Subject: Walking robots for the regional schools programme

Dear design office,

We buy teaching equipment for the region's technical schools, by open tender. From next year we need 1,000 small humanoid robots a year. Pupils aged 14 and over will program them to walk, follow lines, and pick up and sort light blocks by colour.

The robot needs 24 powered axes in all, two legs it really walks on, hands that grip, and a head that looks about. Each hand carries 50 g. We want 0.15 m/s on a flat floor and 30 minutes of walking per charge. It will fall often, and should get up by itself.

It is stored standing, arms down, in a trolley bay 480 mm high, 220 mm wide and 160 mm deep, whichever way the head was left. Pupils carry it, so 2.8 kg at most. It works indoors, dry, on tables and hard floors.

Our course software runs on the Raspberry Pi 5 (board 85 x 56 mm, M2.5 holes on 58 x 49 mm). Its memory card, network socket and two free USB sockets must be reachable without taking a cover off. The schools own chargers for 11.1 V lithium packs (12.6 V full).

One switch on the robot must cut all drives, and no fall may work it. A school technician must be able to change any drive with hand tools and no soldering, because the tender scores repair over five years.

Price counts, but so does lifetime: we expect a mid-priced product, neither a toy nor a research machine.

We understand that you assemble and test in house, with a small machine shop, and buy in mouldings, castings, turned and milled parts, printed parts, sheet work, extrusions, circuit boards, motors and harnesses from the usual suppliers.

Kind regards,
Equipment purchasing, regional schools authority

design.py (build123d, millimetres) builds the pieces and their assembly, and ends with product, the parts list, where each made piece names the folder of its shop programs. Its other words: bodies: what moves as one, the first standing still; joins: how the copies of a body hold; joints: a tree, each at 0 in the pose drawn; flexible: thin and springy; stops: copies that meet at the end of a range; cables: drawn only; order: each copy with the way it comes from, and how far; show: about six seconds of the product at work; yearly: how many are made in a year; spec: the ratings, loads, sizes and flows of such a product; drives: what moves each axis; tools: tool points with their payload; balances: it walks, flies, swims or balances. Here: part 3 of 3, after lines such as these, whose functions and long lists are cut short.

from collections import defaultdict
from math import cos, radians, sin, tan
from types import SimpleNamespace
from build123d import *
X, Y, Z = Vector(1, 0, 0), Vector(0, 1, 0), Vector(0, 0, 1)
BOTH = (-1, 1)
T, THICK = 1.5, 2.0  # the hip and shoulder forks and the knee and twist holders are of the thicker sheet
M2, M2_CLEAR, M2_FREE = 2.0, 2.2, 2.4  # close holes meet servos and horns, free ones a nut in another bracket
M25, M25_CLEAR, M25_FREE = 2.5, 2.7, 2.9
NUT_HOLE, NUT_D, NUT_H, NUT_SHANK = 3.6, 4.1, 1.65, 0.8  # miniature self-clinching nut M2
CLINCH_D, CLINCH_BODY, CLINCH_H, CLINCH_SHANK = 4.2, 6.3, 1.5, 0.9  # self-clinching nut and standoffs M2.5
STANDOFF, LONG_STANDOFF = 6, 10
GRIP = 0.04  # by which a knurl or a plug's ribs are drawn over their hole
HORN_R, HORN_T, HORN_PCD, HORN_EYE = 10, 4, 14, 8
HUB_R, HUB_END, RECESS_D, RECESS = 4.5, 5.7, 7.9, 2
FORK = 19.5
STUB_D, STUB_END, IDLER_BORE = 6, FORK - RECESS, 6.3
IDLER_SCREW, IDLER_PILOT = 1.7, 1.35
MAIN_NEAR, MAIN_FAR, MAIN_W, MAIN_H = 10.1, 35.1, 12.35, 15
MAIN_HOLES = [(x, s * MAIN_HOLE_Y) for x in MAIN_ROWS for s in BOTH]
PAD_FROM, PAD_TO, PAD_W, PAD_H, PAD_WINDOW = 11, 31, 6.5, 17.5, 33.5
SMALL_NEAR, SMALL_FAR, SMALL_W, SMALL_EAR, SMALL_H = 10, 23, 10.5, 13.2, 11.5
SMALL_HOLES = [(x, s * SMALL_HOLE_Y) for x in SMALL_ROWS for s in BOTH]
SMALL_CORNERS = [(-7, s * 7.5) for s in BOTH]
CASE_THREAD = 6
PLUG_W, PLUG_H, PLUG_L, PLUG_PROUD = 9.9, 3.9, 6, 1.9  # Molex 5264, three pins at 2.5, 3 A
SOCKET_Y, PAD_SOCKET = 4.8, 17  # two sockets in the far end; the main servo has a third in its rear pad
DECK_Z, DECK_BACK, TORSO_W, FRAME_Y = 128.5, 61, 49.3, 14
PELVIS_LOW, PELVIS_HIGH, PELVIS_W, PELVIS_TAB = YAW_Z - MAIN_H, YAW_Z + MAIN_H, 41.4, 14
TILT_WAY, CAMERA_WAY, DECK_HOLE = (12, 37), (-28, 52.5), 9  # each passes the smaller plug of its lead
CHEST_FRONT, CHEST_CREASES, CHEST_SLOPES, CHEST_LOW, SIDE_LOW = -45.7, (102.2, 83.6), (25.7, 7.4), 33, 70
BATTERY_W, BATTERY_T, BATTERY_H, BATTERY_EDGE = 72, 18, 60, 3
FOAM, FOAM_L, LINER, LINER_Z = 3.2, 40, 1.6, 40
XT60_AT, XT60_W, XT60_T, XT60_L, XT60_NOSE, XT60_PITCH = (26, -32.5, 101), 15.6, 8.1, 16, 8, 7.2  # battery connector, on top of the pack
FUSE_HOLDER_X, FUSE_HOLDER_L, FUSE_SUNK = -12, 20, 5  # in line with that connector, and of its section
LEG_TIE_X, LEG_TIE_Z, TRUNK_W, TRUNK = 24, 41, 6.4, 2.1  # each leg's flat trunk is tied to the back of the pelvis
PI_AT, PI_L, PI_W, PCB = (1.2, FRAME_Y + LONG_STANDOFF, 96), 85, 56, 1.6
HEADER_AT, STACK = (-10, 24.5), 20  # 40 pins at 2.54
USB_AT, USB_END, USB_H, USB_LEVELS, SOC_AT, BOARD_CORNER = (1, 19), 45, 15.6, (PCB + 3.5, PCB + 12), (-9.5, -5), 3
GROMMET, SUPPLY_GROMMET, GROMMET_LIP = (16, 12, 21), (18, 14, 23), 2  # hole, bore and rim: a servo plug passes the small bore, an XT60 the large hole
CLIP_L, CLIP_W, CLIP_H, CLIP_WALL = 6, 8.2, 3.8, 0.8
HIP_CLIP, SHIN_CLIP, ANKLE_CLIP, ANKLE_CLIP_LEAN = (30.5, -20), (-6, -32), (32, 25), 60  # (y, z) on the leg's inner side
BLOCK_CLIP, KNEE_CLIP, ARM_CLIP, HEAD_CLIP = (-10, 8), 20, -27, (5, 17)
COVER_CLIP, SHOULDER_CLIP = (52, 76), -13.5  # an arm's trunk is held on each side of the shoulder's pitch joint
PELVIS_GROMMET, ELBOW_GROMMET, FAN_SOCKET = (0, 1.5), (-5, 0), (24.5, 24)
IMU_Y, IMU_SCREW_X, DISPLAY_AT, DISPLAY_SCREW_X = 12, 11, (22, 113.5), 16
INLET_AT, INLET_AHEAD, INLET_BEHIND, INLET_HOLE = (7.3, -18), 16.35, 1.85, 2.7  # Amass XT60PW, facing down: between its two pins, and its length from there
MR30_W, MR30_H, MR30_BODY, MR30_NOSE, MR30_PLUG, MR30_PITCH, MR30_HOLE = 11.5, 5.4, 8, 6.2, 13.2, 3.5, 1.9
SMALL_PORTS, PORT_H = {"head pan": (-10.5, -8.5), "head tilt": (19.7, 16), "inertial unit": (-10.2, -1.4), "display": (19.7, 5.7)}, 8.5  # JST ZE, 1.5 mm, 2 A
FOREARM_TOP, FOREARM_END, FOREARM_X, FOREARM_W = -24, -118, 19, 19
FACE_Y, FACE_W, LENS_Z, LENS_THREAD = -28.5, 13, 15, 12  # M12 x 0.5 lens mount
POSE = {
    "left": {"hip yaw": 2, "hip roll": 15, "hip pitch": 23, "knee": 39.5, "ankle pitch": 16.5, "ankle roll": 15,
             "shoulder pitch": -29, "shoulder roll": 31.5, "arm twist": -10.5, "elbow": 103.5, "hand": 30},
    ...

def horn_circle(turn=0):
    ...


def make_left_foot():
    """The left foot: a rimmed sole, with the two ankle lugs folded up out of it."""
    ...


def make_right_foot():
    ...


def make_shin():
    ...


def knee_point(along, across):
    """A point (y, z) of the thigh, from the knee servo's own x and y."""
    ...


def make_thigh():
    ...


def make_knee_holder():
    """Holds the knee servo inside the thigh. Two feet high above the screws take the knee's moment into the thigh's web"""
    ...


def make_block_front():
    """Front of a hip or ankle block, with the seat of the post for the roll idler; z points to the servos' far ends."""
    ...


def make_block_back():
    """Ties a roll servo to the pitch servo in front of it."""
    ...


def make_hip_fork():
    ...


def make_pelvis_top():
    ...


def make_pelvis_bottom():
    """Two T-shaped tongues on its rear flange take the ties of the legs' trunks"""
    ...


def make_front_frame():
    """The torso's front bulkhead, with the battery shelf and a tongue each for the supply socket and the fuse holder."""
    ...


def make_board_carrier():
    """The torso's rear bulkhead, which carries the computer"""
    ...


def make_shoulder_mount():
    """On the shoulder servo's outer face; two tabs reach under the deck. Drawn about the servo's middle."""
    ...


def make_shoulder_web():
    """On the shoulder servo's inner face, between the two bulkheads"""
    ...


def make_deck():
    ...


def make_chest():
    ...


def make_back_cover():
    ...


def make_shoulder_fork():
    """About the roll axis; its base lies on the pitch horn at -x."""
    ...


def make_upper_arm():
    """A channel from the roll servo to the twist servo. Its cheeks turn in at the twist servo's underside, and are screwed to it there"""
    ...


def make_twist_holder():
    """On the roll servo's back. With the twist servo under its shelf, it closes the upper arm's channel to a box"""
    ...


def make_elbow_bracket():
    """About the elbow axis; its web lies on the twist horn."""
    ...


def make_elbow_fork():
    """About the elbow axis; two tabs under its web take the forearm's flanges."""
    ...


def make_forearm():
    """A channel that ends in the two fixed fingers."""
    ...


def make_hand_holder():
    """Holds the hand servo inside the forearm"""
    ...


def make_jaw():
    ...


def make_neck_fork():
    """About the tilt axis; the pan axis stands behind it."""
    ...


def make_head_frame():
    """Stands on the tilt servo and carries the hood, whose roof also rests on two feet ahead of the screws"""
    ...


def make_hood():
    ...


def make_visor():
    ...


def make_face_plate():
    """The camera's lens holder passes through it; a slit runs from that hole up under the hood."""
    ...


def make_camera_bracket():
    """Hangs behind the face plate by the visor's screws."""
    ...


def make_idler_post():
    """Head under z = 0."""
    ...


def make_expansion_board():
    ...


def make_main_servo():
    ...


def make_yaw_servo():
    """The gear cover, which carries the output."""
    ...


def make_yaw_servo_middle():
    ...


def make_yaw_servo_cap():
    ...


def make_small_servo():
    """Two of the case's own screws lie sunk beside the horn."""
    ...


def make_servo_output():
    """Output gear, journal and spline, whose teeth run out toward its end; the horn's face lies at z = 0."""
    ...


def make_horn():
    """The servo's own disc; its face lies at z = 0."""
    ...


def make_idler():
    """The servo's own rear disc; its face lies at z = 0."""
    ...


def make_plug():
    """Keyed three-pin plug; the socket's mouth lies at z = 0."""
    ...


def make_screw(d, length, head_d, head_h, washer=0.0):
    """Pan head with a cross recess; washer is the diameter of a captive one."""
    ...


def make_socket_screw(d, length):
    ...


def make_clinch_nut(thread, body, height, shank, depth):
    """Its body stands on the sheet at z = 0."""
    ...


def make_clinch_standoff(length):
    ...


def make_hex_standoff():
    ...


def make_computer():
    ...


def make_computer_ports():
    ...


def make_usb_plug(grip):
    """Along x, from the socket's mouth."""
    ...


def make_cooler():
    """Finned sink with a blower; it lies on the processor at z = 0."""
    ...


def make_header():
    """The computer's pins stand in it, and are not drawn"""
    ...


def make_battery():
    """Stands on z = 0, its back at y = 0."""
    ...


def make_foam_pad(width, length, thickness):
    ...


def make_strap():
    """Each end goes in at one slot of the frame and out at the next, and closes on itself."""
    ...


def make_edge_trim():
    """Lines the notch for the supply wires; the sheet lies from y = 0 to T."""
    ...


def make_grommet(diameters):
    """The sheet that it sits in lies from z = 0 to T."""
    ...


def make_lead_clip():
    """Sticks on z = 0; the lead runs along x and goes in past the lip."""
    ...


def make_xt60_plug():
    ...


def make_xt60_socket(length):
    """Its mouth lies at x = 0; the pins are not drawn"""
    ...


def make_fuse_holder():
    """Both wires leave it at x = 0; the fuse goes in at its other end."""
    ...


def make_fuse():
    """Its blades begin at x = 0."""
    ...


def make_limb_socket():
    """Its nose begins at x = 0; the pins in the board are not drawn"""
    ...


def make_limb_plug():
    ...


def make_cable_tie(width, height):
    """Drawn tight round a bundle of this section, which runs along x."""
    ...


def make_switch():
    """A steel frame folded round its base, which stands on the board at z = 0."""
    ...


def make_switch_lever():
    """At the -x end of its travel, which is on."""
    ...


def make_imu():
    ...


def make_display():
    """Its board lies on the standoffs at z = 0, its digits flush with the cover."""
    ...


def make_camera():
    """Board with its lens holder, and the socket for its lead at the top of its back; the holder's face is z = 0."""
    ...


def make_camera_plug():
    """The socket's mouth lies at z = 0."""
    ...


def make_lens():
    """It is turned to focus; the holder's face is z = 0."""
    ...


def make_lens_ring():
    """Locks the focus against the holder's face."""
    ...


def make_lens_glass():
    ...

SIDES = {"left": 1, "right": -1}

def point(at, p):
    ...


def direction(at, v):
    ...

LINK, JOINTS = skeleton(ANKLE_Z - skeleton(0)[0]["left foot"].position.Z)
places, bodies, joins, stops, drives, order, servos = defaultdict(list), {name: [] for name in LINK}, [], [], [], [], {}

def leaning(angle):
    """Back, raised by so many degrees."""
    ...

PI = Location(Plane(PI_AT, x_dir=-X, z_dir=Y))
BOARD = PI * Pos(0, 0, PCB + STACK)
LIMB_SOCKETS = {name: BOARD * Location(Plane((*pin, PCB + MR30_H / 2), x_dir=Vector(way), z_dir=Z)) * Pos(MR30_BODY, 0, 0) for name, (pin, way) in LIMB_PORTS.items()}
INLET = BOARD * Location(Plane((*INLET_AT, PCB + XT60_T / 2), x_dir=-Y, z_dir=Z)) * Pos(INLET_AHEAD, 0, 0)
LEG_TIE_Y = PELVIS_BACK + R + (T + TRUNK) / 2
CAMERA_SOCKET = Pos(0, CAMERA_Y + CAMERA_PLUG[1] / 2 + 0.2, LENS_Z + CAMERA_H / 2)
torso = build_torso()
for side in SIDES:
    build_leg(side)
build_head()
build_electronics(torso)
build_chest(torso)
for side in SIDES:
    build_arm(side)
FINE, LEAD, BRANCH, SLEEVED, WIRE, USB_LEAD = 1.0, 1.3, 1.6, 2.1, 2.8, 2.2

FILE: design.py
BEND = 3  # least radius, in diameters
IN_CLIP = CLIP_H / 2
BOARD_FACE = PI_AT[1] + 2 * PCB + STACK
UNDER_COVER, UNDER_DECK, BESIDE_BOARD, BETWEEN_HIPS = BOARD_FACE + PORT_H + BEND * FINE, DECK_Z - T - IN_CLIP, 46.3, 44.5  # lanes in the torso
ON_END, PAST_PLUG = MAIN_FAR + IN_CLIP, MAIN_FAR + PLUG_PROUD + BEND * BRANCH  # lanes beyond a main servo's far end


def cable(d, *runs, cores=3, finish="black plastic"):
    """A run is a link and the corners that the cable rounds on it; from one run to the next the cable hangs free."""
    through = []
    for body, corners in runs:
        corners = [Vector(p) for p in corners]
        ways = [(b - a).normalized() for a, b in zip(corners, corners[1:])]
        points = [(corners[0], ways[0])]
        for corner, before, after in zip(corners[1:], ways, ways[1:]):
            cut = BEND * d * tan(radians(before.get_angle(after)) / 2)
            points += [(corner - before * cut, before), (corner + after * cut, after)]
        points.append((corners[-1], ways[-1]))
        apart = [(p, way) for k, (p, way) in enumerate(points) if not k or (p - points[k - 1][0]).length > 0.5]
        through += [[body, point(LINK[body], p), direction(LINK[body], way)] for p, way in apart]
    return {"d": d, "cores": cores, "finish": finish, "through": through}


def into(joint, straight=BEND * LEAD, k=0):
    """The last corner of a lead, and the back of its plug in a servo."""
    return [point(servos[joint].plugs[k], (0, 0, PLUG_PROUD + z)) for z in (straight, 0)]


def small_port(name):
    """The back of a small plug on the expansion board, and the first corner of its lead."""
    back = point(BOARD, (*SMALL_PORTS[name], PCB + PORT_H))
    return [back, Vector(back.X, UNDER_COVER, back.Z)]


def limb_port(name, out=0):
    """A point so far beyond the back of a limb's plug."""
    return point(LIMB_SOCKETS[name], (MR30_PLUG + out, 0, 0))


def on_side(s, *corners):
    return [(s * x, y, z) for x, y, z in corners]


def leg_harness(side):
    """A trunk from the board to the hip block and a branch on to the ankle block, with a spliced lead to each servo.
    The shin's web sweeps the top of the ankle block at a radius of 44, so the leads reach that block along its inner side."""
    s, (hip, thigh, shin, ankle) = SIDES[side], (f"{side} {name}" for name in ("hip block", "thigh", "shin", "ankle block"))
    port, (x, y), on_servo, on_cheek = f"{side} leg", BLOCK_CLIP, -MAIN_W - IN_CLIP, IN_CLIP - FORK
    on_knee = {along: (0, *knee_point(along, MAIN_W + IN_CLIP)) for along in (PAST_PLUG - 0.5, KNEE_CLIP + CLIP_L, -14)}
    front, knee_splice, back = on_knee.values()
    hip_splice = on_side(s, (x, y + 8, -ON_END))[0]
    above_clip, ankle_splice = (Vector(s * on_servo, *ANKLE_CLIP) + leaning(ANKLE_CLIP_LEAN) * k for k in (2 * CLIP_L, -CLIP_L))
    tie_y = LEG_TIE_Y + T / 2
    to_tie = [limb_port(port), limb_port(port, 5.8), *on_side(s, (LEG_TIE_X, tie_y, LEG_TIE_Z + 7.5), (LEG_TIE_X, tie_y, 25))]
    to_block = on_side(s, (on_servo, HIP_CLIP[0], -6), (on_servo, HIP_CLIP[0], -ON_END - 2), (x, y + 14, -ON_END - 0.5))
    # Slack for the joints' whole ranges: a ring under the pelvis, a loop in the thigh, and a bow each behind the knee and the calf
    hip_ring = on_side(s, (34, 48, 24), (26, 58, 23), (12, 53, 22), (9, 37, 19))
    thigh_loop = on_side(s, (-12, 22, -52), (-12, 25, -68), (-12, 14, -68), (-12, 13, -46), (-12, 3, -46), (-11, -3, -62))
    to_cheek = on_side(s, (-8, 4, -20), (-13, -14, -21), (on_cheek, -14, SHIN_CLIP[1]), (on_cheek, 14, SHIN_CLIP[1]))
    calf_bow = on_side(s, (-16.5, 28, -20), (-16.5, 45, -20), (-16.5, 52, -36), (-16, 46, -52))
    under_block = on_side(s, (on_servo, 30, 3), (on_servo + 2, y + 8, 3), (x, y + 8, ON_END))
    return [
        cable(TRUNK, ("torso", [*to_tie, *hip_ring]), (hip, [*to_block, hip_splice])),
        cable(LEAD, ("torso", [limb_port(port), limb_port(port, 10.3), *into(f"{side} hip yaw")])),
        cable(LEAD, (hip, [hip_splice, *on_side(s, (-4, 26, -PAST_PLUG)), *into(f"{side} hip roll", 4.8)])),
        cable(LEAD, (hip, [hip_splice, *on_side(s, (-5, y + 4, -PAST_PLUG)), *into(f"{side} hip pitch", 4.8)])),
        cable(BRANCH, (hip, [hip_splice, *on_side(s, (x, y - 8, -ON_END), (x, y - 8, -ON_END - 4.8))]), (thigh, [*thigh_loop, front, back, *on_side(s, (-2, 50, -88))]),
              (shin, [*to_cheek, *calf_bow]), (ankle, [above_clip, ankle_splice])),
        cable(LEAD, (thigh, [knee_splice, front, *into(f"{side} knee", 4.3)])),
        cable(LEAD, (ankle, [ankle_splice, *under_block, *on_side(s, (x, y - 6, ON_END), (x + 1, -SOCKET_Y, ON_END + 3.9)), *into(f"{side} ankle pitch", 3.9)])),
        cable(LEAD, (ankle, [ankle_splice, *on_side(s, (-MAIN_W - 1, 46, 14), (-MAIN_W - 1, 46, ON_END + 3.9)), *into(f"{side} ankle roll", 3.9)])),
    ]


def arm_harness(side):
    """A sleeved trunk from the board to the upper arm, with a spliced lead to each servo; the hand's goes on from the elbow servo.
    The trunk leaves the torso at its open underside, and bends only in the free loops between its three clips."""
    s, (shoulder, upper, elbow, forearm) = SIDES[side], (f"{side} {name}" for name in ("shoulder", "upper arm", "elbow block", "forearm"))
    port, pad, on_wall, on_fork = limb_port(f"{side} arm"), PAD_H + IN_CLIP, TORSO_W + IN_CLIP, FORK + THICK + IN_CLIP
    beside, splice, (y, z), x = Vector(s * BESIDE_BOARD, port.Y, port.Z), on_side(s, (9, 28, -42))[0], COVER_CLIP, SHOULDER_CLIP
    to_wall = on_side(s, (BESIDE_BOARD, y - 11, SIDE_LOW + 8), (BESIDE_BOARD - 2, y - 11, SIDE_LOW - 6), (on_wall, y, SIDE_LOW - 6), (on_wall, y, z + 8))
    # Slack for the joints' whole ranges: an arch between torso and arm, which the arm swings past, and a bow each behind the shoulder and the elbow
    arch = on_side(s, (55, y + 7, 110), (57, y + 6, 139), (58, y - 5, 145))
    to_fork = on_side(s, (x, on_fork + 4, 18), (x, on_fork, 12), (x, on_fork, -8), (x, on_fork + 7, -14))
    to_arm = on_side(s, (-23, 38, ARM_CLIP + 7), (-22, 38, ARM_CLIP - 1), (-19, 22, ARM_CLIP), (-6, pad, ARM_CLIP), (9, pad, ARM_CLIP))
    to_armpit = on_side(s, (BESIDE_BOARD, port.Y, 66.5), (38, 40, 66.3), (29, 21, 66.3))
    twist_bow = on_side(s, (17, 33, -52), (17, 33, -69), (-15, 34, -69), (-15, 34, -76))
    to_wrist = on_side(s, *[(ELBOW_GROMMET[0], y, z) for y, z in ((13, -17.5), (1, -17.5), (1, -34))])
    return [
        cable(SLEEVED, ("torso", [port, beside, *to_wall, *arch]), (shoulder, to_fork), (upper, [*to_arm, splice]), finish="black fabric"),
        cable(LEAD, ("torso", [port, beside, *to_armpit, *into(f"{side} shoulder pitch", 7)])),
        cable(LEAD, (upper, [splice, *on_side(s, (0, 25, -28)), *into(f"{side} shoulder roll", 5.6)])),
        cable(LEAD, (upper, [splice, *into(f"{side} arm twist", 5)])),
        cable(LEAD, (upper, [splice, *twist_bow]), (elbow, into(f"{side} elbow", 3))),
        cable(LEAD, (elbow, [*into(f"{side} elbow", k=1)[::-1], *on_side(s, (-3, 29, -17), (-4, 20, -17))]), (forearm, [*to_wrist, *into(f"{side} hand", 12)])),
    ]


def head_leads():
    head, (x, z), lane = "head shell", HEAD_CLIP, SMALL_EAR + IN_CLIP
    tilt, usb, way = small_port("head tilt"), point(PI, (USB_END + 1.5, USB_AT[0], USB_LEVELS[1] + 3.2)), CAMERA_WAY[0] + 1.5
    to_pan = [(7.5, UNDER_COVER, 82), (7.5, UNDER_COVER - 2, 66), (7.5, 44, 58), (14, 39, 56), (14, 18, 56), (5, 2, 56), (5, 2, 80), (8, -5, 102.4), (8, -28, 102.4)]
    to_tilt = [(-8, UNDER_COVER, UNDER_DECK), (-8, TILT_WAY[1], UNDER_DECK), (*TILT_WAY, UNDER_DECK), (*TILT_WAY, 134)]
    to_camera = [usb, (usb.X, CAMERA_WAY[1], usb.Z), (usb.X, CAMERA_WAY[1], UNDER_DECK), (way, CAMERA_WAY[1], UNDER_DECK), (way, CAMERA_WAY[1], 139)]
    # Slack for pan and tilt: each lead lies in a loop on the deck, behind the neck
    tilt_loop = [(18, 49, 134), (4, 50, 135), (2, 36, 146)]
    camera_loop = [(-11, 59, 139), (-7, 44, 139), (-24, 36, 141), (-15, 27, 151)]
    socket = CAMERA_SOCKET.position + Z
    return [
        cable(FINE, ("torso", [*small_port("head pan"), *to_pan, *into("head pan", 4.6)])),
        cable(FINE, ("torso", [*tilt, *to_tilt, *tilt_loop]), (head, [(x, 22, 4), (x, lane, z - 8), (x, lane, 29), *into("head tilt", 4.1)])),
        cable(USB_LEAD, ("torso", [*to_camera, *camera_loop]), (head, [(-x, 24, 2), (-x, lane, z - 8), (-x, lane, socket.Z + 6.6), socket + 6.6 * Z, socket]), cores=4),
    ]


def supply_leads():
    """From the pack to its plug, and from the supply socket to the board's inlet; the plus wire goes through the fuse first."""
    (x, y, z), way, turn = XT60_AT, PELVIS_GROMMET[1], BATTERY_W / 2 + BEND * WIRE
    pin = {k: y + k * XT60_PITCH / 2 for k in BOTH}
    plus = [(FUSE_HOLDER_X, pin[1], z), (-1.5, pin[1], z), (-1.5, -7, z), (-1.5, way + 3, 80), (-1.5, way + 3, BETWEEN_HIPS + 5), (-4.5, 28, BETWEEN_HIPS + 3)]
    minus = [(x - XT60_L, pin[1], z), (1.5, pin[1], z), (1.5, -7, z), (1.5, way - 1, 80), (1.5, way - 1, BETWEEN_HIPS), (-8, 26, BETWEEN_HIPS)]
    leads = [cable(WIRE, ("torso", [(x - XT60_L, pin[-1], z), (FUSE_HOLDER_X, pin[-1], z)]), cores=1, finish="red plastic")]
    for k, down, colour in ((1, minus, "black plastic"), (-1, plus, "red plastic")):
        pack, inlet = (BATTERY_W / 2, y + 1.5 + k * 1.5, z - 2 * BEND * WIRE - 0.5), point(INLET, (XT60_L - XT60_NOSE, k * XT60_PITCH / 2, 0))
        leads += [cable(WIRE, ("torso", [pack, (turn, *pack[1:]), (turn, pin[k], z), (x + XT60_L - XT60_NOSE, pin[k], z)]), cores=1, finish=colour),
                  cable(WIRE, ("torso", [*down, (inlet.X, inlet.Y, BETWEEN_HIPS), inlet]), cores=1, finish=colour)]
    return leads


def torso_leads():
    display = small_port("display")
    to_imu = [(5, UNDER_COVER, 88), (5, UNDER_COVER, 62), (5, 44, 50), (14, 39, 48), (14, 22, 48), (6, IMU_Y, 48), (6, IMU_Y, PELVIS_LOW + 9)]
    to_fan = [point(PI, (u, v, PCB + 3)) for u, v in ((10, 9), (10, 15), (FAN_SOCKET[0], 15), (FAN_SOCKET[0], FAN_SOCKET[1] - 3))]
    return [
        cable(FINE, ("torso", [*small_port("inertial unit"), *to_imu]), cores=4),
        cable(FINE, ("torso", [*display, (DISPLAY_AT[0], UNDER_COVER, display[1].Z), (DISPLAY_AT[0], UNDER_COVER, DISPLAY_AT[1] - 5)]), cores=2),
        cable(FINE, ("torso", to_fan), cores=4),
    ]


# Supply rails, all on the expansion board:
#   11.1 V (12.6 V full), from the battery through its XT60 plug, a 30 A blade fuse 22 mm on, the keyed XT60 inlet and the main switch's transistor:
#     about 4 A in a walk, 9 A at its peaks, 20 A in getting up. Plugs and wires bear the 60 A of all drives at stall for longer than the fuse.
#     The slide switch on the board works the transistor's gate. It is the stop: it cuts all drives and the computer, which key 2 shuts down first.
#   12.6 V 2 A, from the charger through its socket and a 3 A fuse into the battery.
#   5.1 V 5 A, from the step-down converter: the computer through the header, with its blower, the camera and the gamepad receiver.
#   3.3 V 0.5 A, from the regulator: controller, bus buffer, buzzer and inertial unit.
# Each servo holds its own H-bridge and position sensor, draws 3 A at stall (the small ones 1.2 A) and has no brake.
# Three-core leads carry ground, 11.1 V and the bus. Their splices are soldered and sleeved, so that no main servo's current passes another's plug:
#   each leg, 18 A at stall: slow 15 A fuse, MR30 port (15 A, 30 A peak), 1 mm2 to the hip block, 0.5 mm2 on to knee and ankle (9 A)
#   each arm, 9.6 A at stall: slow 10 A fuse, MR30 port, 0.5 mm2 to the upper arm
#   each servo of a limb: 0.35 mm2 to its own 3 A plug; the elbow's plug also carries the hand (2.4 A together)
#   head pan and head tilt, 1.2 A each: a 2 A fuse and a 2 A port each, whose plug is 6 x 5.8 and passes the deck's hole
# The arms' trunks wear a braided sleeve from plug to splice, the tilt and camera leads from the deck's bare holes up to the head.
# Camera: four-core USB lead from the computer; its small plug passes the deck's hole. Inertial unit: four-core I2C lead to its port.
# Voltage display: two cores to its port. Blower: four-core lead to the computer's fan socket.
cables = [*supply_leads(), *torso_leads(), *head_leads(), *[lead for side in SIDES for lead in (*leg_harness(side), *arm_harness(side))]]

if __name__ == "__main__":
    def copies(piece, shape):
        return [at * shape for at in places[piece]]

    output = make_servo_output()
    assembly = Compound(children=[
        *copies("Left foot", make_left_foot()),  # Left foot
        *copies("Right foot", make_right_foot()),  # Right foot
        *copies("Shin", make_shin()),  # Shin
        *copies("Thigh", make_thigh()),  # Thigh
        *copies("Knee holder", make_knee_holder()),  # Knee holder
        *copies("Block front", make_block_front()),  # Block front
        *copies("Block back", make_block_back()),  # Block back
        *copies("Hip fork", make_hip_fork()),  # Hip fork
        *copies("Pelvis top", make_pelvis_top()),  # Pelvis top
        *copies("Pelvis bottom", make_pelvis_bottom()),  # Pelvis bottom
        *copies("Front frame", make_front_frame()),  # Front frame
        *copies("Board carrier", make_board_carrier()),  # Board carrier
        *copies("Shoulder mount", make_shoulder_mount()),  # Shoulder mount
        *copies("Shoulder web", make_shoulder_web()),  # Shoulder web
        *copies("Deck", make_deck()),  # Deck
        *copies("Chest", make_chest()),  # Chest
        *copies("Back cover", make_back_cover()),  # Back cover
        *copies("Shoulder fork", make_shoulder_fork()),  # Shoulder fork
        *copies("Upper arm", make_upper_arm()),  # Upper arm
        *copies("Twist holder", make_twist_holder()),  # Twist holder
        *copies("Elbow bracket", make_elbow_bracket()),  # Elbow bracket
        *copies("Elbow fork", make_elbow_fork()),  # Elbow fork
        *copies("Forearm", make_forearm()),  # Forearm
        *copies("Hand holder", make_hand_holder()),  # Hand holder
        *copies("Jaw", make_jaw()),  # Jaw
        *copies("Neck fork", make_neck_fork()),  # Neck fork
        *copies("Head frame", make_head_frame()),  # Head frame
        *copies("Hood", make_hood()),  # Hood
        *copies("Visor", make_visor()),  # Visor
        *copies("Face plate", make_face_plate()),  # Face plate
        *copies("Camera bracket", make_camera_bracket()),  # Camera bracket
        *copies("Idler post", make_idler_post()),  # Idler post
        *copies("Expansion board", make_expansion_board()),  # Expansion board
        *copies("Main servo", make_main_servo()),  # Main servo
        *copies("Yaw servo", make_yaw_servo()),  # Yaw servo
        *copies("Yaw servo middle", make_yaw_servo_middle()),  # Yaw servo middle
        *copies("Yaw servo cap", make_yaw_servo_cap()),  # Yaw servo cap
        *copies("Small servo", make_small_servo()),  # Small servo
        *copies("Main servo output", output),  # Main servo output
        *copies("Yaw servo output", output),  # Yaw servo output
        *copies("Small servo output", output),  # Small servo output

        *copies("Horn", make_horn()),  # Horn
        *copies("Idler", make_idler()),  # Idler
        *copies("Servo plug", make_plug()),  # Servo plug
        *copies("Computer", make_computer()),  # Computer
        *copies("Computer ports", make_computer_ports()),  # Computer ports
        *copies("Cooler", make_cooler()),  # Cooler
        *copies("Stacking header", make_header()),  # Stacking header
        *copies("Gamepad receiver", make_usb_plug(5)),  # Gamepad receiver
        *copies("USB plug", make_usb_plug(6)),  # USB plug
        *copies("Battery", make_battery()),  # Battery
        *copies("Battery strap", make_strap()),  # Battery strap
        *copies("Cable tie", make_cable_tie(XT60_W, XT60_T + T)),  # Cable tie
        *copies("Lead tie", make_cable_tie(TRUNK_W, TRUNK + T)),  # Lead tie
        *copies("Foam pad", make_foam_pad(16, FOAM_L, FOAM)),  # Foam pad
        *copies("Foam liner", make_foam_pad(10, BATTERY_H, LINER)),  # Foam liner
        *copies("Battery plug", make_xt60_plug()),  # Battery plug
        *copies("Supply socket", make_xt60_socket(XT60_L)),  # Supply socket
        *copies("Fuse holder", make_fuse_holder()),  # Fuse holder
        *copies("Main fuse", make_fuse()),  # Main fuse
        *copies("Inlet plug", make_xt60_plug()),  # Inlet plug
        *copies("Inlet socket", make_xt60_socket(INLET_AHEAD + INLET_BEHIND)),  # Inlet socket
        *copies("Limb socket", make_limb_socket()),  # Limb socket
        *copies("Limb plug", make_limb_plug()),  # Limb plug
        *copies("Grommet", make_grommet(GROMMET)),  # Grommet
        *copies("Supply grommet", make_grommet(SUPPLY_GROMMET)),  # Supply grommet
        *copies("Edge trim", make_edge_trim()),  # Edge trim
        *copies("Lead clip", make_lead_clip()),  # Lead clip
        *copies("Inertial unit", make_imu()),  # Inertial unit
        *copies("Voltage display", make_display()),  # Voltage display
        *copies("Main switch", make_switch()),  # Main switch
        *copies("Main switch lever", make_switch_lever()),  # Main switch lever
        *copies("Camera", make_camera()),  # Camera
        *copies("Camera plug", make_camera_plug()),  # Camera plug
        *copies("Lens", make_lens()),  # Lens
        *copies("Lens ring", make_lens_ring()),  # Lens ring
        *copies("Lens glass", make_lens_glass()),  # Lens glass
        *copies("Screw M2x5", make_screw(M2, 5, 4, 1.6)),  # Screw M2x5
        *copies("Screw M2x6", make_screw(M2, 6, 4, 1.6)),  # Screw M2x6
        *copies("Socket screw", make_socket_screw(M2, 5)),  # Socket screw
        *copies("Screw M2.5x5", make_screw(M25, 5, 5, 2.1)),  # Screw M2.5x5
        *copies("Hood screw", make_screw(M2, 5, 4, 1.6)),  # Hood screw
        *copies("Visor screw", make_screw(M2, 8, 4, 1.6)),  # Visor screw
        *copies("Camera screw", make_screw(M25, 5, 5, 2.1)),  # Camera screw
        *copies("Knee screw", make_screw(M25, 5, 5, 2.1)),  # Knee screw
        *copies("Idler screw", make_screw(IDLER_SCREW, 5, 3.6, 1.4)),  # Idler screw
        *copies("Centre screw", make_screw(M2, 4, 4, 1.9, washer=7.5)),  # Centre screw
        *copies("Clinch nut", make_clinch_nut(M2, NUT_D, NUT_H, NUT_HOLE + GRIP, NUT_SHANK)),  # Clinch nut
        *copies("Knee nut", make_clinch_nut(M25, CLINCH_BODY, CLINCH_H, CLINCH_D, CLINCH_SHANK)),  # Knee nut
        *copies("Clinch standoff", make_clinch_standoff(STANDOFF)),  # Clinch standoff
        *copies("Long standoff", make_clinch_standoff(LONG_STANDOFF)),  # Long standoff
        *copies("Hexagon standoff", make_hex_standoff()),  # Hexagon standoff
    ])


def tapped(d, pitch, start, end, male=False):
    return {"male": male, "d": d, "pitch": pitch, "from": start, "to": end}


def case_threads(points, high, sides=BOTH, stub=True):
    holes = [tapped(M2, 0.4, (x, y, s * high), (x, y, s * (high - CASE_THREAD))) for s in sides for x, y in points]
    return holes + [tapped(M2, 0.4, (0, 0, -STUB_END), (0, 0, CASE_THREAD - STUB_END))] * stub


def bought(name, material, finish, grams, threads=()):
    return {"bought": name, "material": material, "finish": finish, "grams": grams, "threads": list(threads)}


def made(name, material, finish):
    return {name: {"folder": name.lower().replace(" ", "_"), "material": material, "finish": finish}}


SHEET_PIECES = [
    "Left foot", "Right foot", "Shin", "Thigh", "Knee holder", "Block front", "Block back", "Hip fork", "Pelvis top", "Pelvis bottom", "Front frame",
    "Board carrier", "Shoulder mount", "Shoulder web", "Deck", "Chest", "Back cover", "Shoulder fork", "Upper arm", "Twist holder", "Elbow bracket",
    "Elbow fork", "Forearm", "Hand holder", "Jaw", "Neck fork", "Head frame", "Hood", "Visor", "Face plate", "Camera bracket",
]
ANODISED = "#55565a anodised aluminium"
MAIN_NAME = "HX-35H serial bus servo, 9 to 12.6 V, 3 A stall, 3.4 N m, metal gears, two ball bearings, potentiometer"
YAW_NAME = "HX-35HM serial bus servo, 9 to 12.6 V, 3 A stall, 3.4 N m, metal gears, two ball bearings, magnetic encoder"
SMALL_NAME = "HX-12H serial bus servo, 9 to 12.6 V, 1.2 A stall, 1.2 N m, metal gears, potentiometer"
PI_NAME, LENS_NAME = "Raspberry Pi 5 single-board computer with memory card, 5 V 5 A", "M12 lens, 3.2 mm"
SWITCH_NAME = "slide switch SPDT, 12.7 x 6.9, 4 mm travel, lever 4"
HORN_THREADS = [tapped(M2, 0.4, (x, y, 0), (x, y, -HORN_T)) for x, y in horn_circle()]
OUTPUT_THREAD = [tapped(M2, 0.4, (0, 0, -RECESS - 0.1), (0, 0, -RECESS - 6))]
SWAY = 10  # both legs roll so far, in degrees, to bring the weight over one sole before the other lifts


def moves(seconds, **groups):
    return {"move": {f"{side} {joint}": round(angle - POSE[side][joint], 1) for side, angles in groups.items() for joint, angle in angles.items()}, "seconds": seconds}


def leg(hip, knee, roll=0, yaw=0):
    """A leg's angles with its sole level."""
    return {"hip yaw": yaw, "hip roll": roll, "hip pitch": hip, "knee": knee, "ankle pitch": knee - hip, "ankle roll": roll}


def arm(pitch, roll, twist, elbow, hand):
    return {"shoulder pitch": pitch, "shoulder roll": roll, "arm twist": twist, "elbow": elbow, "hand": hand}


product = {
    "name": "Biped teaching robot",
    "yearly": 1000,
    "pieces": {
        **{key: entry for name in SHEET_PIECES for key, entry in made(name, "aluminium 5052-H32", ANODISED).items()},
        **made("Idler post", "brass C360", "brass"),
        **made("Expansion board", "FR4", "black plastic"),
        "Main servo": bought(MAIN_NAME, "PA6-GF30", "#222224 plastic", 48, case_threads(MAIN_HOLES, MAIN_H)),
        "Main servo output": bought(MAIN_NAME, "steel", "steel", 4, OUTPUT_THREAD),
        "Yaw servo": bought(YAW_NAME, "PA6-GF30", "#222224 plastic", 16, case_threads(MAIN_HOLES, MAIN_H, [1], False)),
        "Yaw servo middle": bought(YAW_NAME, "aluminium", "#f5913e anodised aluminium", 34),
        "Yaw servo cap": bought(YAW_NAME, "PA6-GF30", "#222224 plastic", 10, case_threads(MAIN_HOLES, MAIN_H, [-1], False)),
        "Yaw servo output": bought(YAW_NAME, "steel", "steel", 4, OUTPUT_THREAD),
        "Small servo": bought(SMALL_NAME, "PA6-GF30", "#222224 plastic", 31, case_threads(SMALL_HOLES, SMALL_H) + case_threads(SMALL_CORNERS, SMALL_H, [-1], False)),
        "Small servo output": bought(SMALL_NAME, "steel", "steel", 4, OUTPUT_THREAD),
        "Horn": bought("25T disc horn 20 mm, four M2 on 14 mm, sold with the servo", "aluminium", "#1c1c1e anodised aluminium", 3, HORN_THREADS),
        "Idler": bought("idler disc 20 mm, sold with the servo", "acetal (POM)", "black plastic", 1.4),
        "Servo plug": bought("Molex 5264 keyed three-pin plug, 3 A, with its share of the harness", "PA6", "white plastic", 2),
        "Computer": bought(PI_NAME, "FR4", "green plastic", 30),
        "Computer ports": bought(PI_NAME, "steel", "steel", 16),
        "Cooler": bought("finned cooler with blower, 5 V 0.5 W, on thermal tape", "aluminium", "aluminium", 22),
        "Stacking header": bought("stacking pin socket 2 x 20, 2.54 mm pitch", "PBT-GF30", "black plastic", 6),
        "Gamepad receiver": bought("2.4 GHz gamepad receiver, USB-A", "ABS", "black plastic", 2),
        "USB plug": bought("angled USB-A plug on the camera's lead", "PVC", "black plastic", 8),
        "Camera plug": bought("PicoBlade keyed four-pin plug on the camera's lead", "PA6", "white plastic", 0.1),
        "Battery": bought("lithium polymer battery 11.1 V 3500 mAh, with protection board and thermistor", "lithium polymer", "black plastic", 215),
        "Battery plug": bought("XT60 keyed plug on the battery's lead, 30 A, 60 A peak", "PA6", "black plastic", 3.5),
        "Supply socket": bought("XT60 keyed socket on the board's supply lead, 30 A, 60 A peak", "PA6", "black plastic", 3.5),
        "Fuse holder": bought("in-line holder for a MINI blade fuse, 30 A, in the plus wire of the supply lead", "PA6", "black plastic", 4),
        "Main fuse": bought("MINI blade fuse 30 A, 32 V, breaks 1000 A", "PA6", "green plastic", 0.6),
        "Inlet plug": bought("XT60 keyed plug with sunk contacts on the board's supply lead, 30 A, 60 A peak", "PA6", "black plastic", 3.5),
        "Inlet socket": bought("XT60PW keyed socket, angled for a board, 30 A, 60 A peak", "PA6", "black plastic", 4),
        "Limb socket": bought("MR30 keyed three-pin socket, angled for a board, 15 A, 30 A peak", "PA6", "black plastic", 1.7),
        "Limb plug": bought("MR30 keyed three-pin plug on a limb's harness, 15 A, 30 A peak", "PA6", "black plastic", 1.3),
        "Battery strap": {**bought("hook-and-loop strap 12 x 200", "fabric", "black fabric", 2), "flexible": True},
        "Cable tie": {**bought("cable tie 2.5 x 100", "PA6", "black plastic", 0.2), "flexible": True},
        "Lead tie": {**bought("cable tie 2.5 x 100", "PA6", "black plastic", 0.1), "flexible": True},
        "Foam pad": bought("self-adhesive foam tape 16 x 3.2", "foam", "black foam", 0.3),
        "Foam liner": bought("self-adhesive foam tape 10 x 1.6", "foam", "black foam", 0.1),
        "Grommet": {**bought("rubber grommet for a 16 mm hole, 16 x 12, 1.5 mm panel", "rubber", "black rubber", 1.4), "flexible": True},
        "Supply grommet": {**bought("rubber grommet for an 18 mm hole, 18 x 14, 1.5 mm panel", "rubber", "black rubber", 1.6), "flexible": True},
        "Edge trim": {**bought("self-adhesive grommet strip for a 1.5 mm panel", "PE", "black plastic", 0.1), "flexible": True},
        "Lead clip": bought("self-adhesive clip for a flat lead up to 6.5 mm wide", "PA6", "black plastic", 0.1),
        "Main switch": bought(SWITCH_NAME, "steel", "zinc steel", 1.5),
        "Main switch lever": bought(SWITCH_NAME, "acetal (POM)", "black plastic", 0.3),
        "Inertial unit": bought("nine-axis inertial module, I2C, 3.3 V", "FR4", "black plastic", 4),
        "Voltage display": bought("three-digit LED voltmeter module, 4 to 30 V", "PC", "#401010 plastic", 4),
        "Camera": bought("USB camera module 640 x 480, 5 V, M12 holder", "FR4", "black plastic", 6, [tapped(LENS_THREAD, 0.5, (0, 0, 0), (0, 0, -6))]),
        "Lens": bought(LENS_NAME, "ABS", "black plastic", 4, [tapped(LENS_THREAD, 0.5, (0, 0, 5), (0, 0, -5.5), True)]),
        "Lens ring": bought("knurled lock ring M12 x 0.5", "ABS", "black plastic", 0.5, [tapped(LENS_THREAD, 0.5, (0, 0, 4), (0, 0, 0))]),
        "Lens glass": bought(LENS_NAME, "glass", "clear", 1),
        "Screw M2x5": {"bought": "ISO7045 M2x5", "finish": "nickel"},
        "Screw M2x6": {"bought": "ISO7045 M2x6", "finish": "nickel"},
        "Socket screw": {"bought": "ISO4762 M2x5", "finish": "nickel"},
        "Screw M2.5x5": {"bought": "ISO7045 M2.5x5", "finish": "nickel"},
        "Hood screw": {"bought": "ISO7045 M2x5", "finish": "blackened steel"},
        "Visor screw": {"bought": "ISO7045 M2x8", "finish": "blackened steel"},
        "Camera screw": {"bought": "ISO7045 M2.5x5", "finish": "blackened steel"},
        "Knee screw": {"bought": "ISO7045 M2.5x5", "finish": "blackened steel"},
        "Idler screw": bought("thread-forming pan head screw 1.7 x 5 for plastics", "steel", "nickel", 0.12, [tapped(IDLER_SCREW, -0.7, (0, 0, 0), (0, 0, -5), True)]),
        "Centre screw": bought("pan head screw M2x4 with captive 7.5 mm washer", "steel", "nickel", 0.3, [tapped(M2, 0.4, (0, 0, 0), (0, 0, -4), True)]),
        "Clinch nut": bought("miniature self-clinching nut M2 for a 3.6 mm hole", "stainless steel 303", "steel", 0.2, [tapped(M2, 0.4, (0, 0, NUT_H), (0, 0, -NUT_SHANK))]),
        "Knee nut": {"bought": "CLINCH M2.5"},
        "Clinch standoff": {"bought": f"STANDOFF M2.5x{STANDOFF}"},
        "Long standoff": {"bought": f"STANDOFF M2.5x{LONG_STANDOFF}"},
        "Hexagon standoff": bought(f"male-female hexagon standoff M2.5 x {STACK} + 6", "brass", "brass", 3,
                                   [tapped(M25, 0.45, (0, 0, 0), (0, 0, -6), True), tapped(M25, 0.45, (0, 0, STACK), (0, 0, STACK - 6))]),
    },
    "bodies": bodies,
    "joins": joins,
    "joints": JOINTS,
    "stops": stops,
    "drives": drives,
    # Each hand carries a foam block or ball of the kit
    "tools": [{"on": f"Forearm-{k + 1}", "at": point(LINK[f"{side} forearm"], (0, 0, FOREARM_END - 15)), "payload_kg": 0.05} for k, side in enumerate(SIDES)],
    "balances": True,
    "cables": cables,
    "order": order,
    "show": [
        moves(1.0, left={**leg(39, 68), **arm(0, 12, 0, 40, 0)}, right={**leg(39, 68), **arm(0, 12, 0, 40, 0)}, head={"pan": 0, "tilt": 0}),
        moves(0.4, left=leg(39, 68, SWAY), right=leg(39, 68, -SWAY)),
        moves(0.6, left={**leg(78, 112, SWAY, 15), **arm(-35, 12, 0, 30, 0)}, right=arm(40, 12, 0, 70, 0), head={"pan": 35}),
        moves(0.5, left=leg(39, 68, SWAY), head={"pan": 0}),
        moves(0.6, left=leg(39, 68, -SWAY), right=leg(39, 68, SWAY)),
        moves(0.6, right={**leg(78, 112, SWAY, 15), **arm(-35, 12, 0, 30, 0)}, left=arm(40, 12, 0, 70, 0), head={"pan": -35}),
        moves(0.5, right=leg(39, 68, SWAY), head={"pan": 0}),
        moves(0.9, left={**leg(39, 68), **arm(45, 10, 25, 25, 40)}, right={**leg(39, 68), **arm(45, 10, 25, 25, 40)}, head={"tilt": 30}),
        moves(0.5, left={"hand": -15}, right={"hand": -15}),
        moves(1.0, left=arm(100, 45, -30, 60, -15), right=arm(100, 45, -30, 60, -15), head={"tilt": -15}),
        moves(1.0, **POSE),
    ],
    "spec": {"grams": 2450, "volts": 11.1},
}
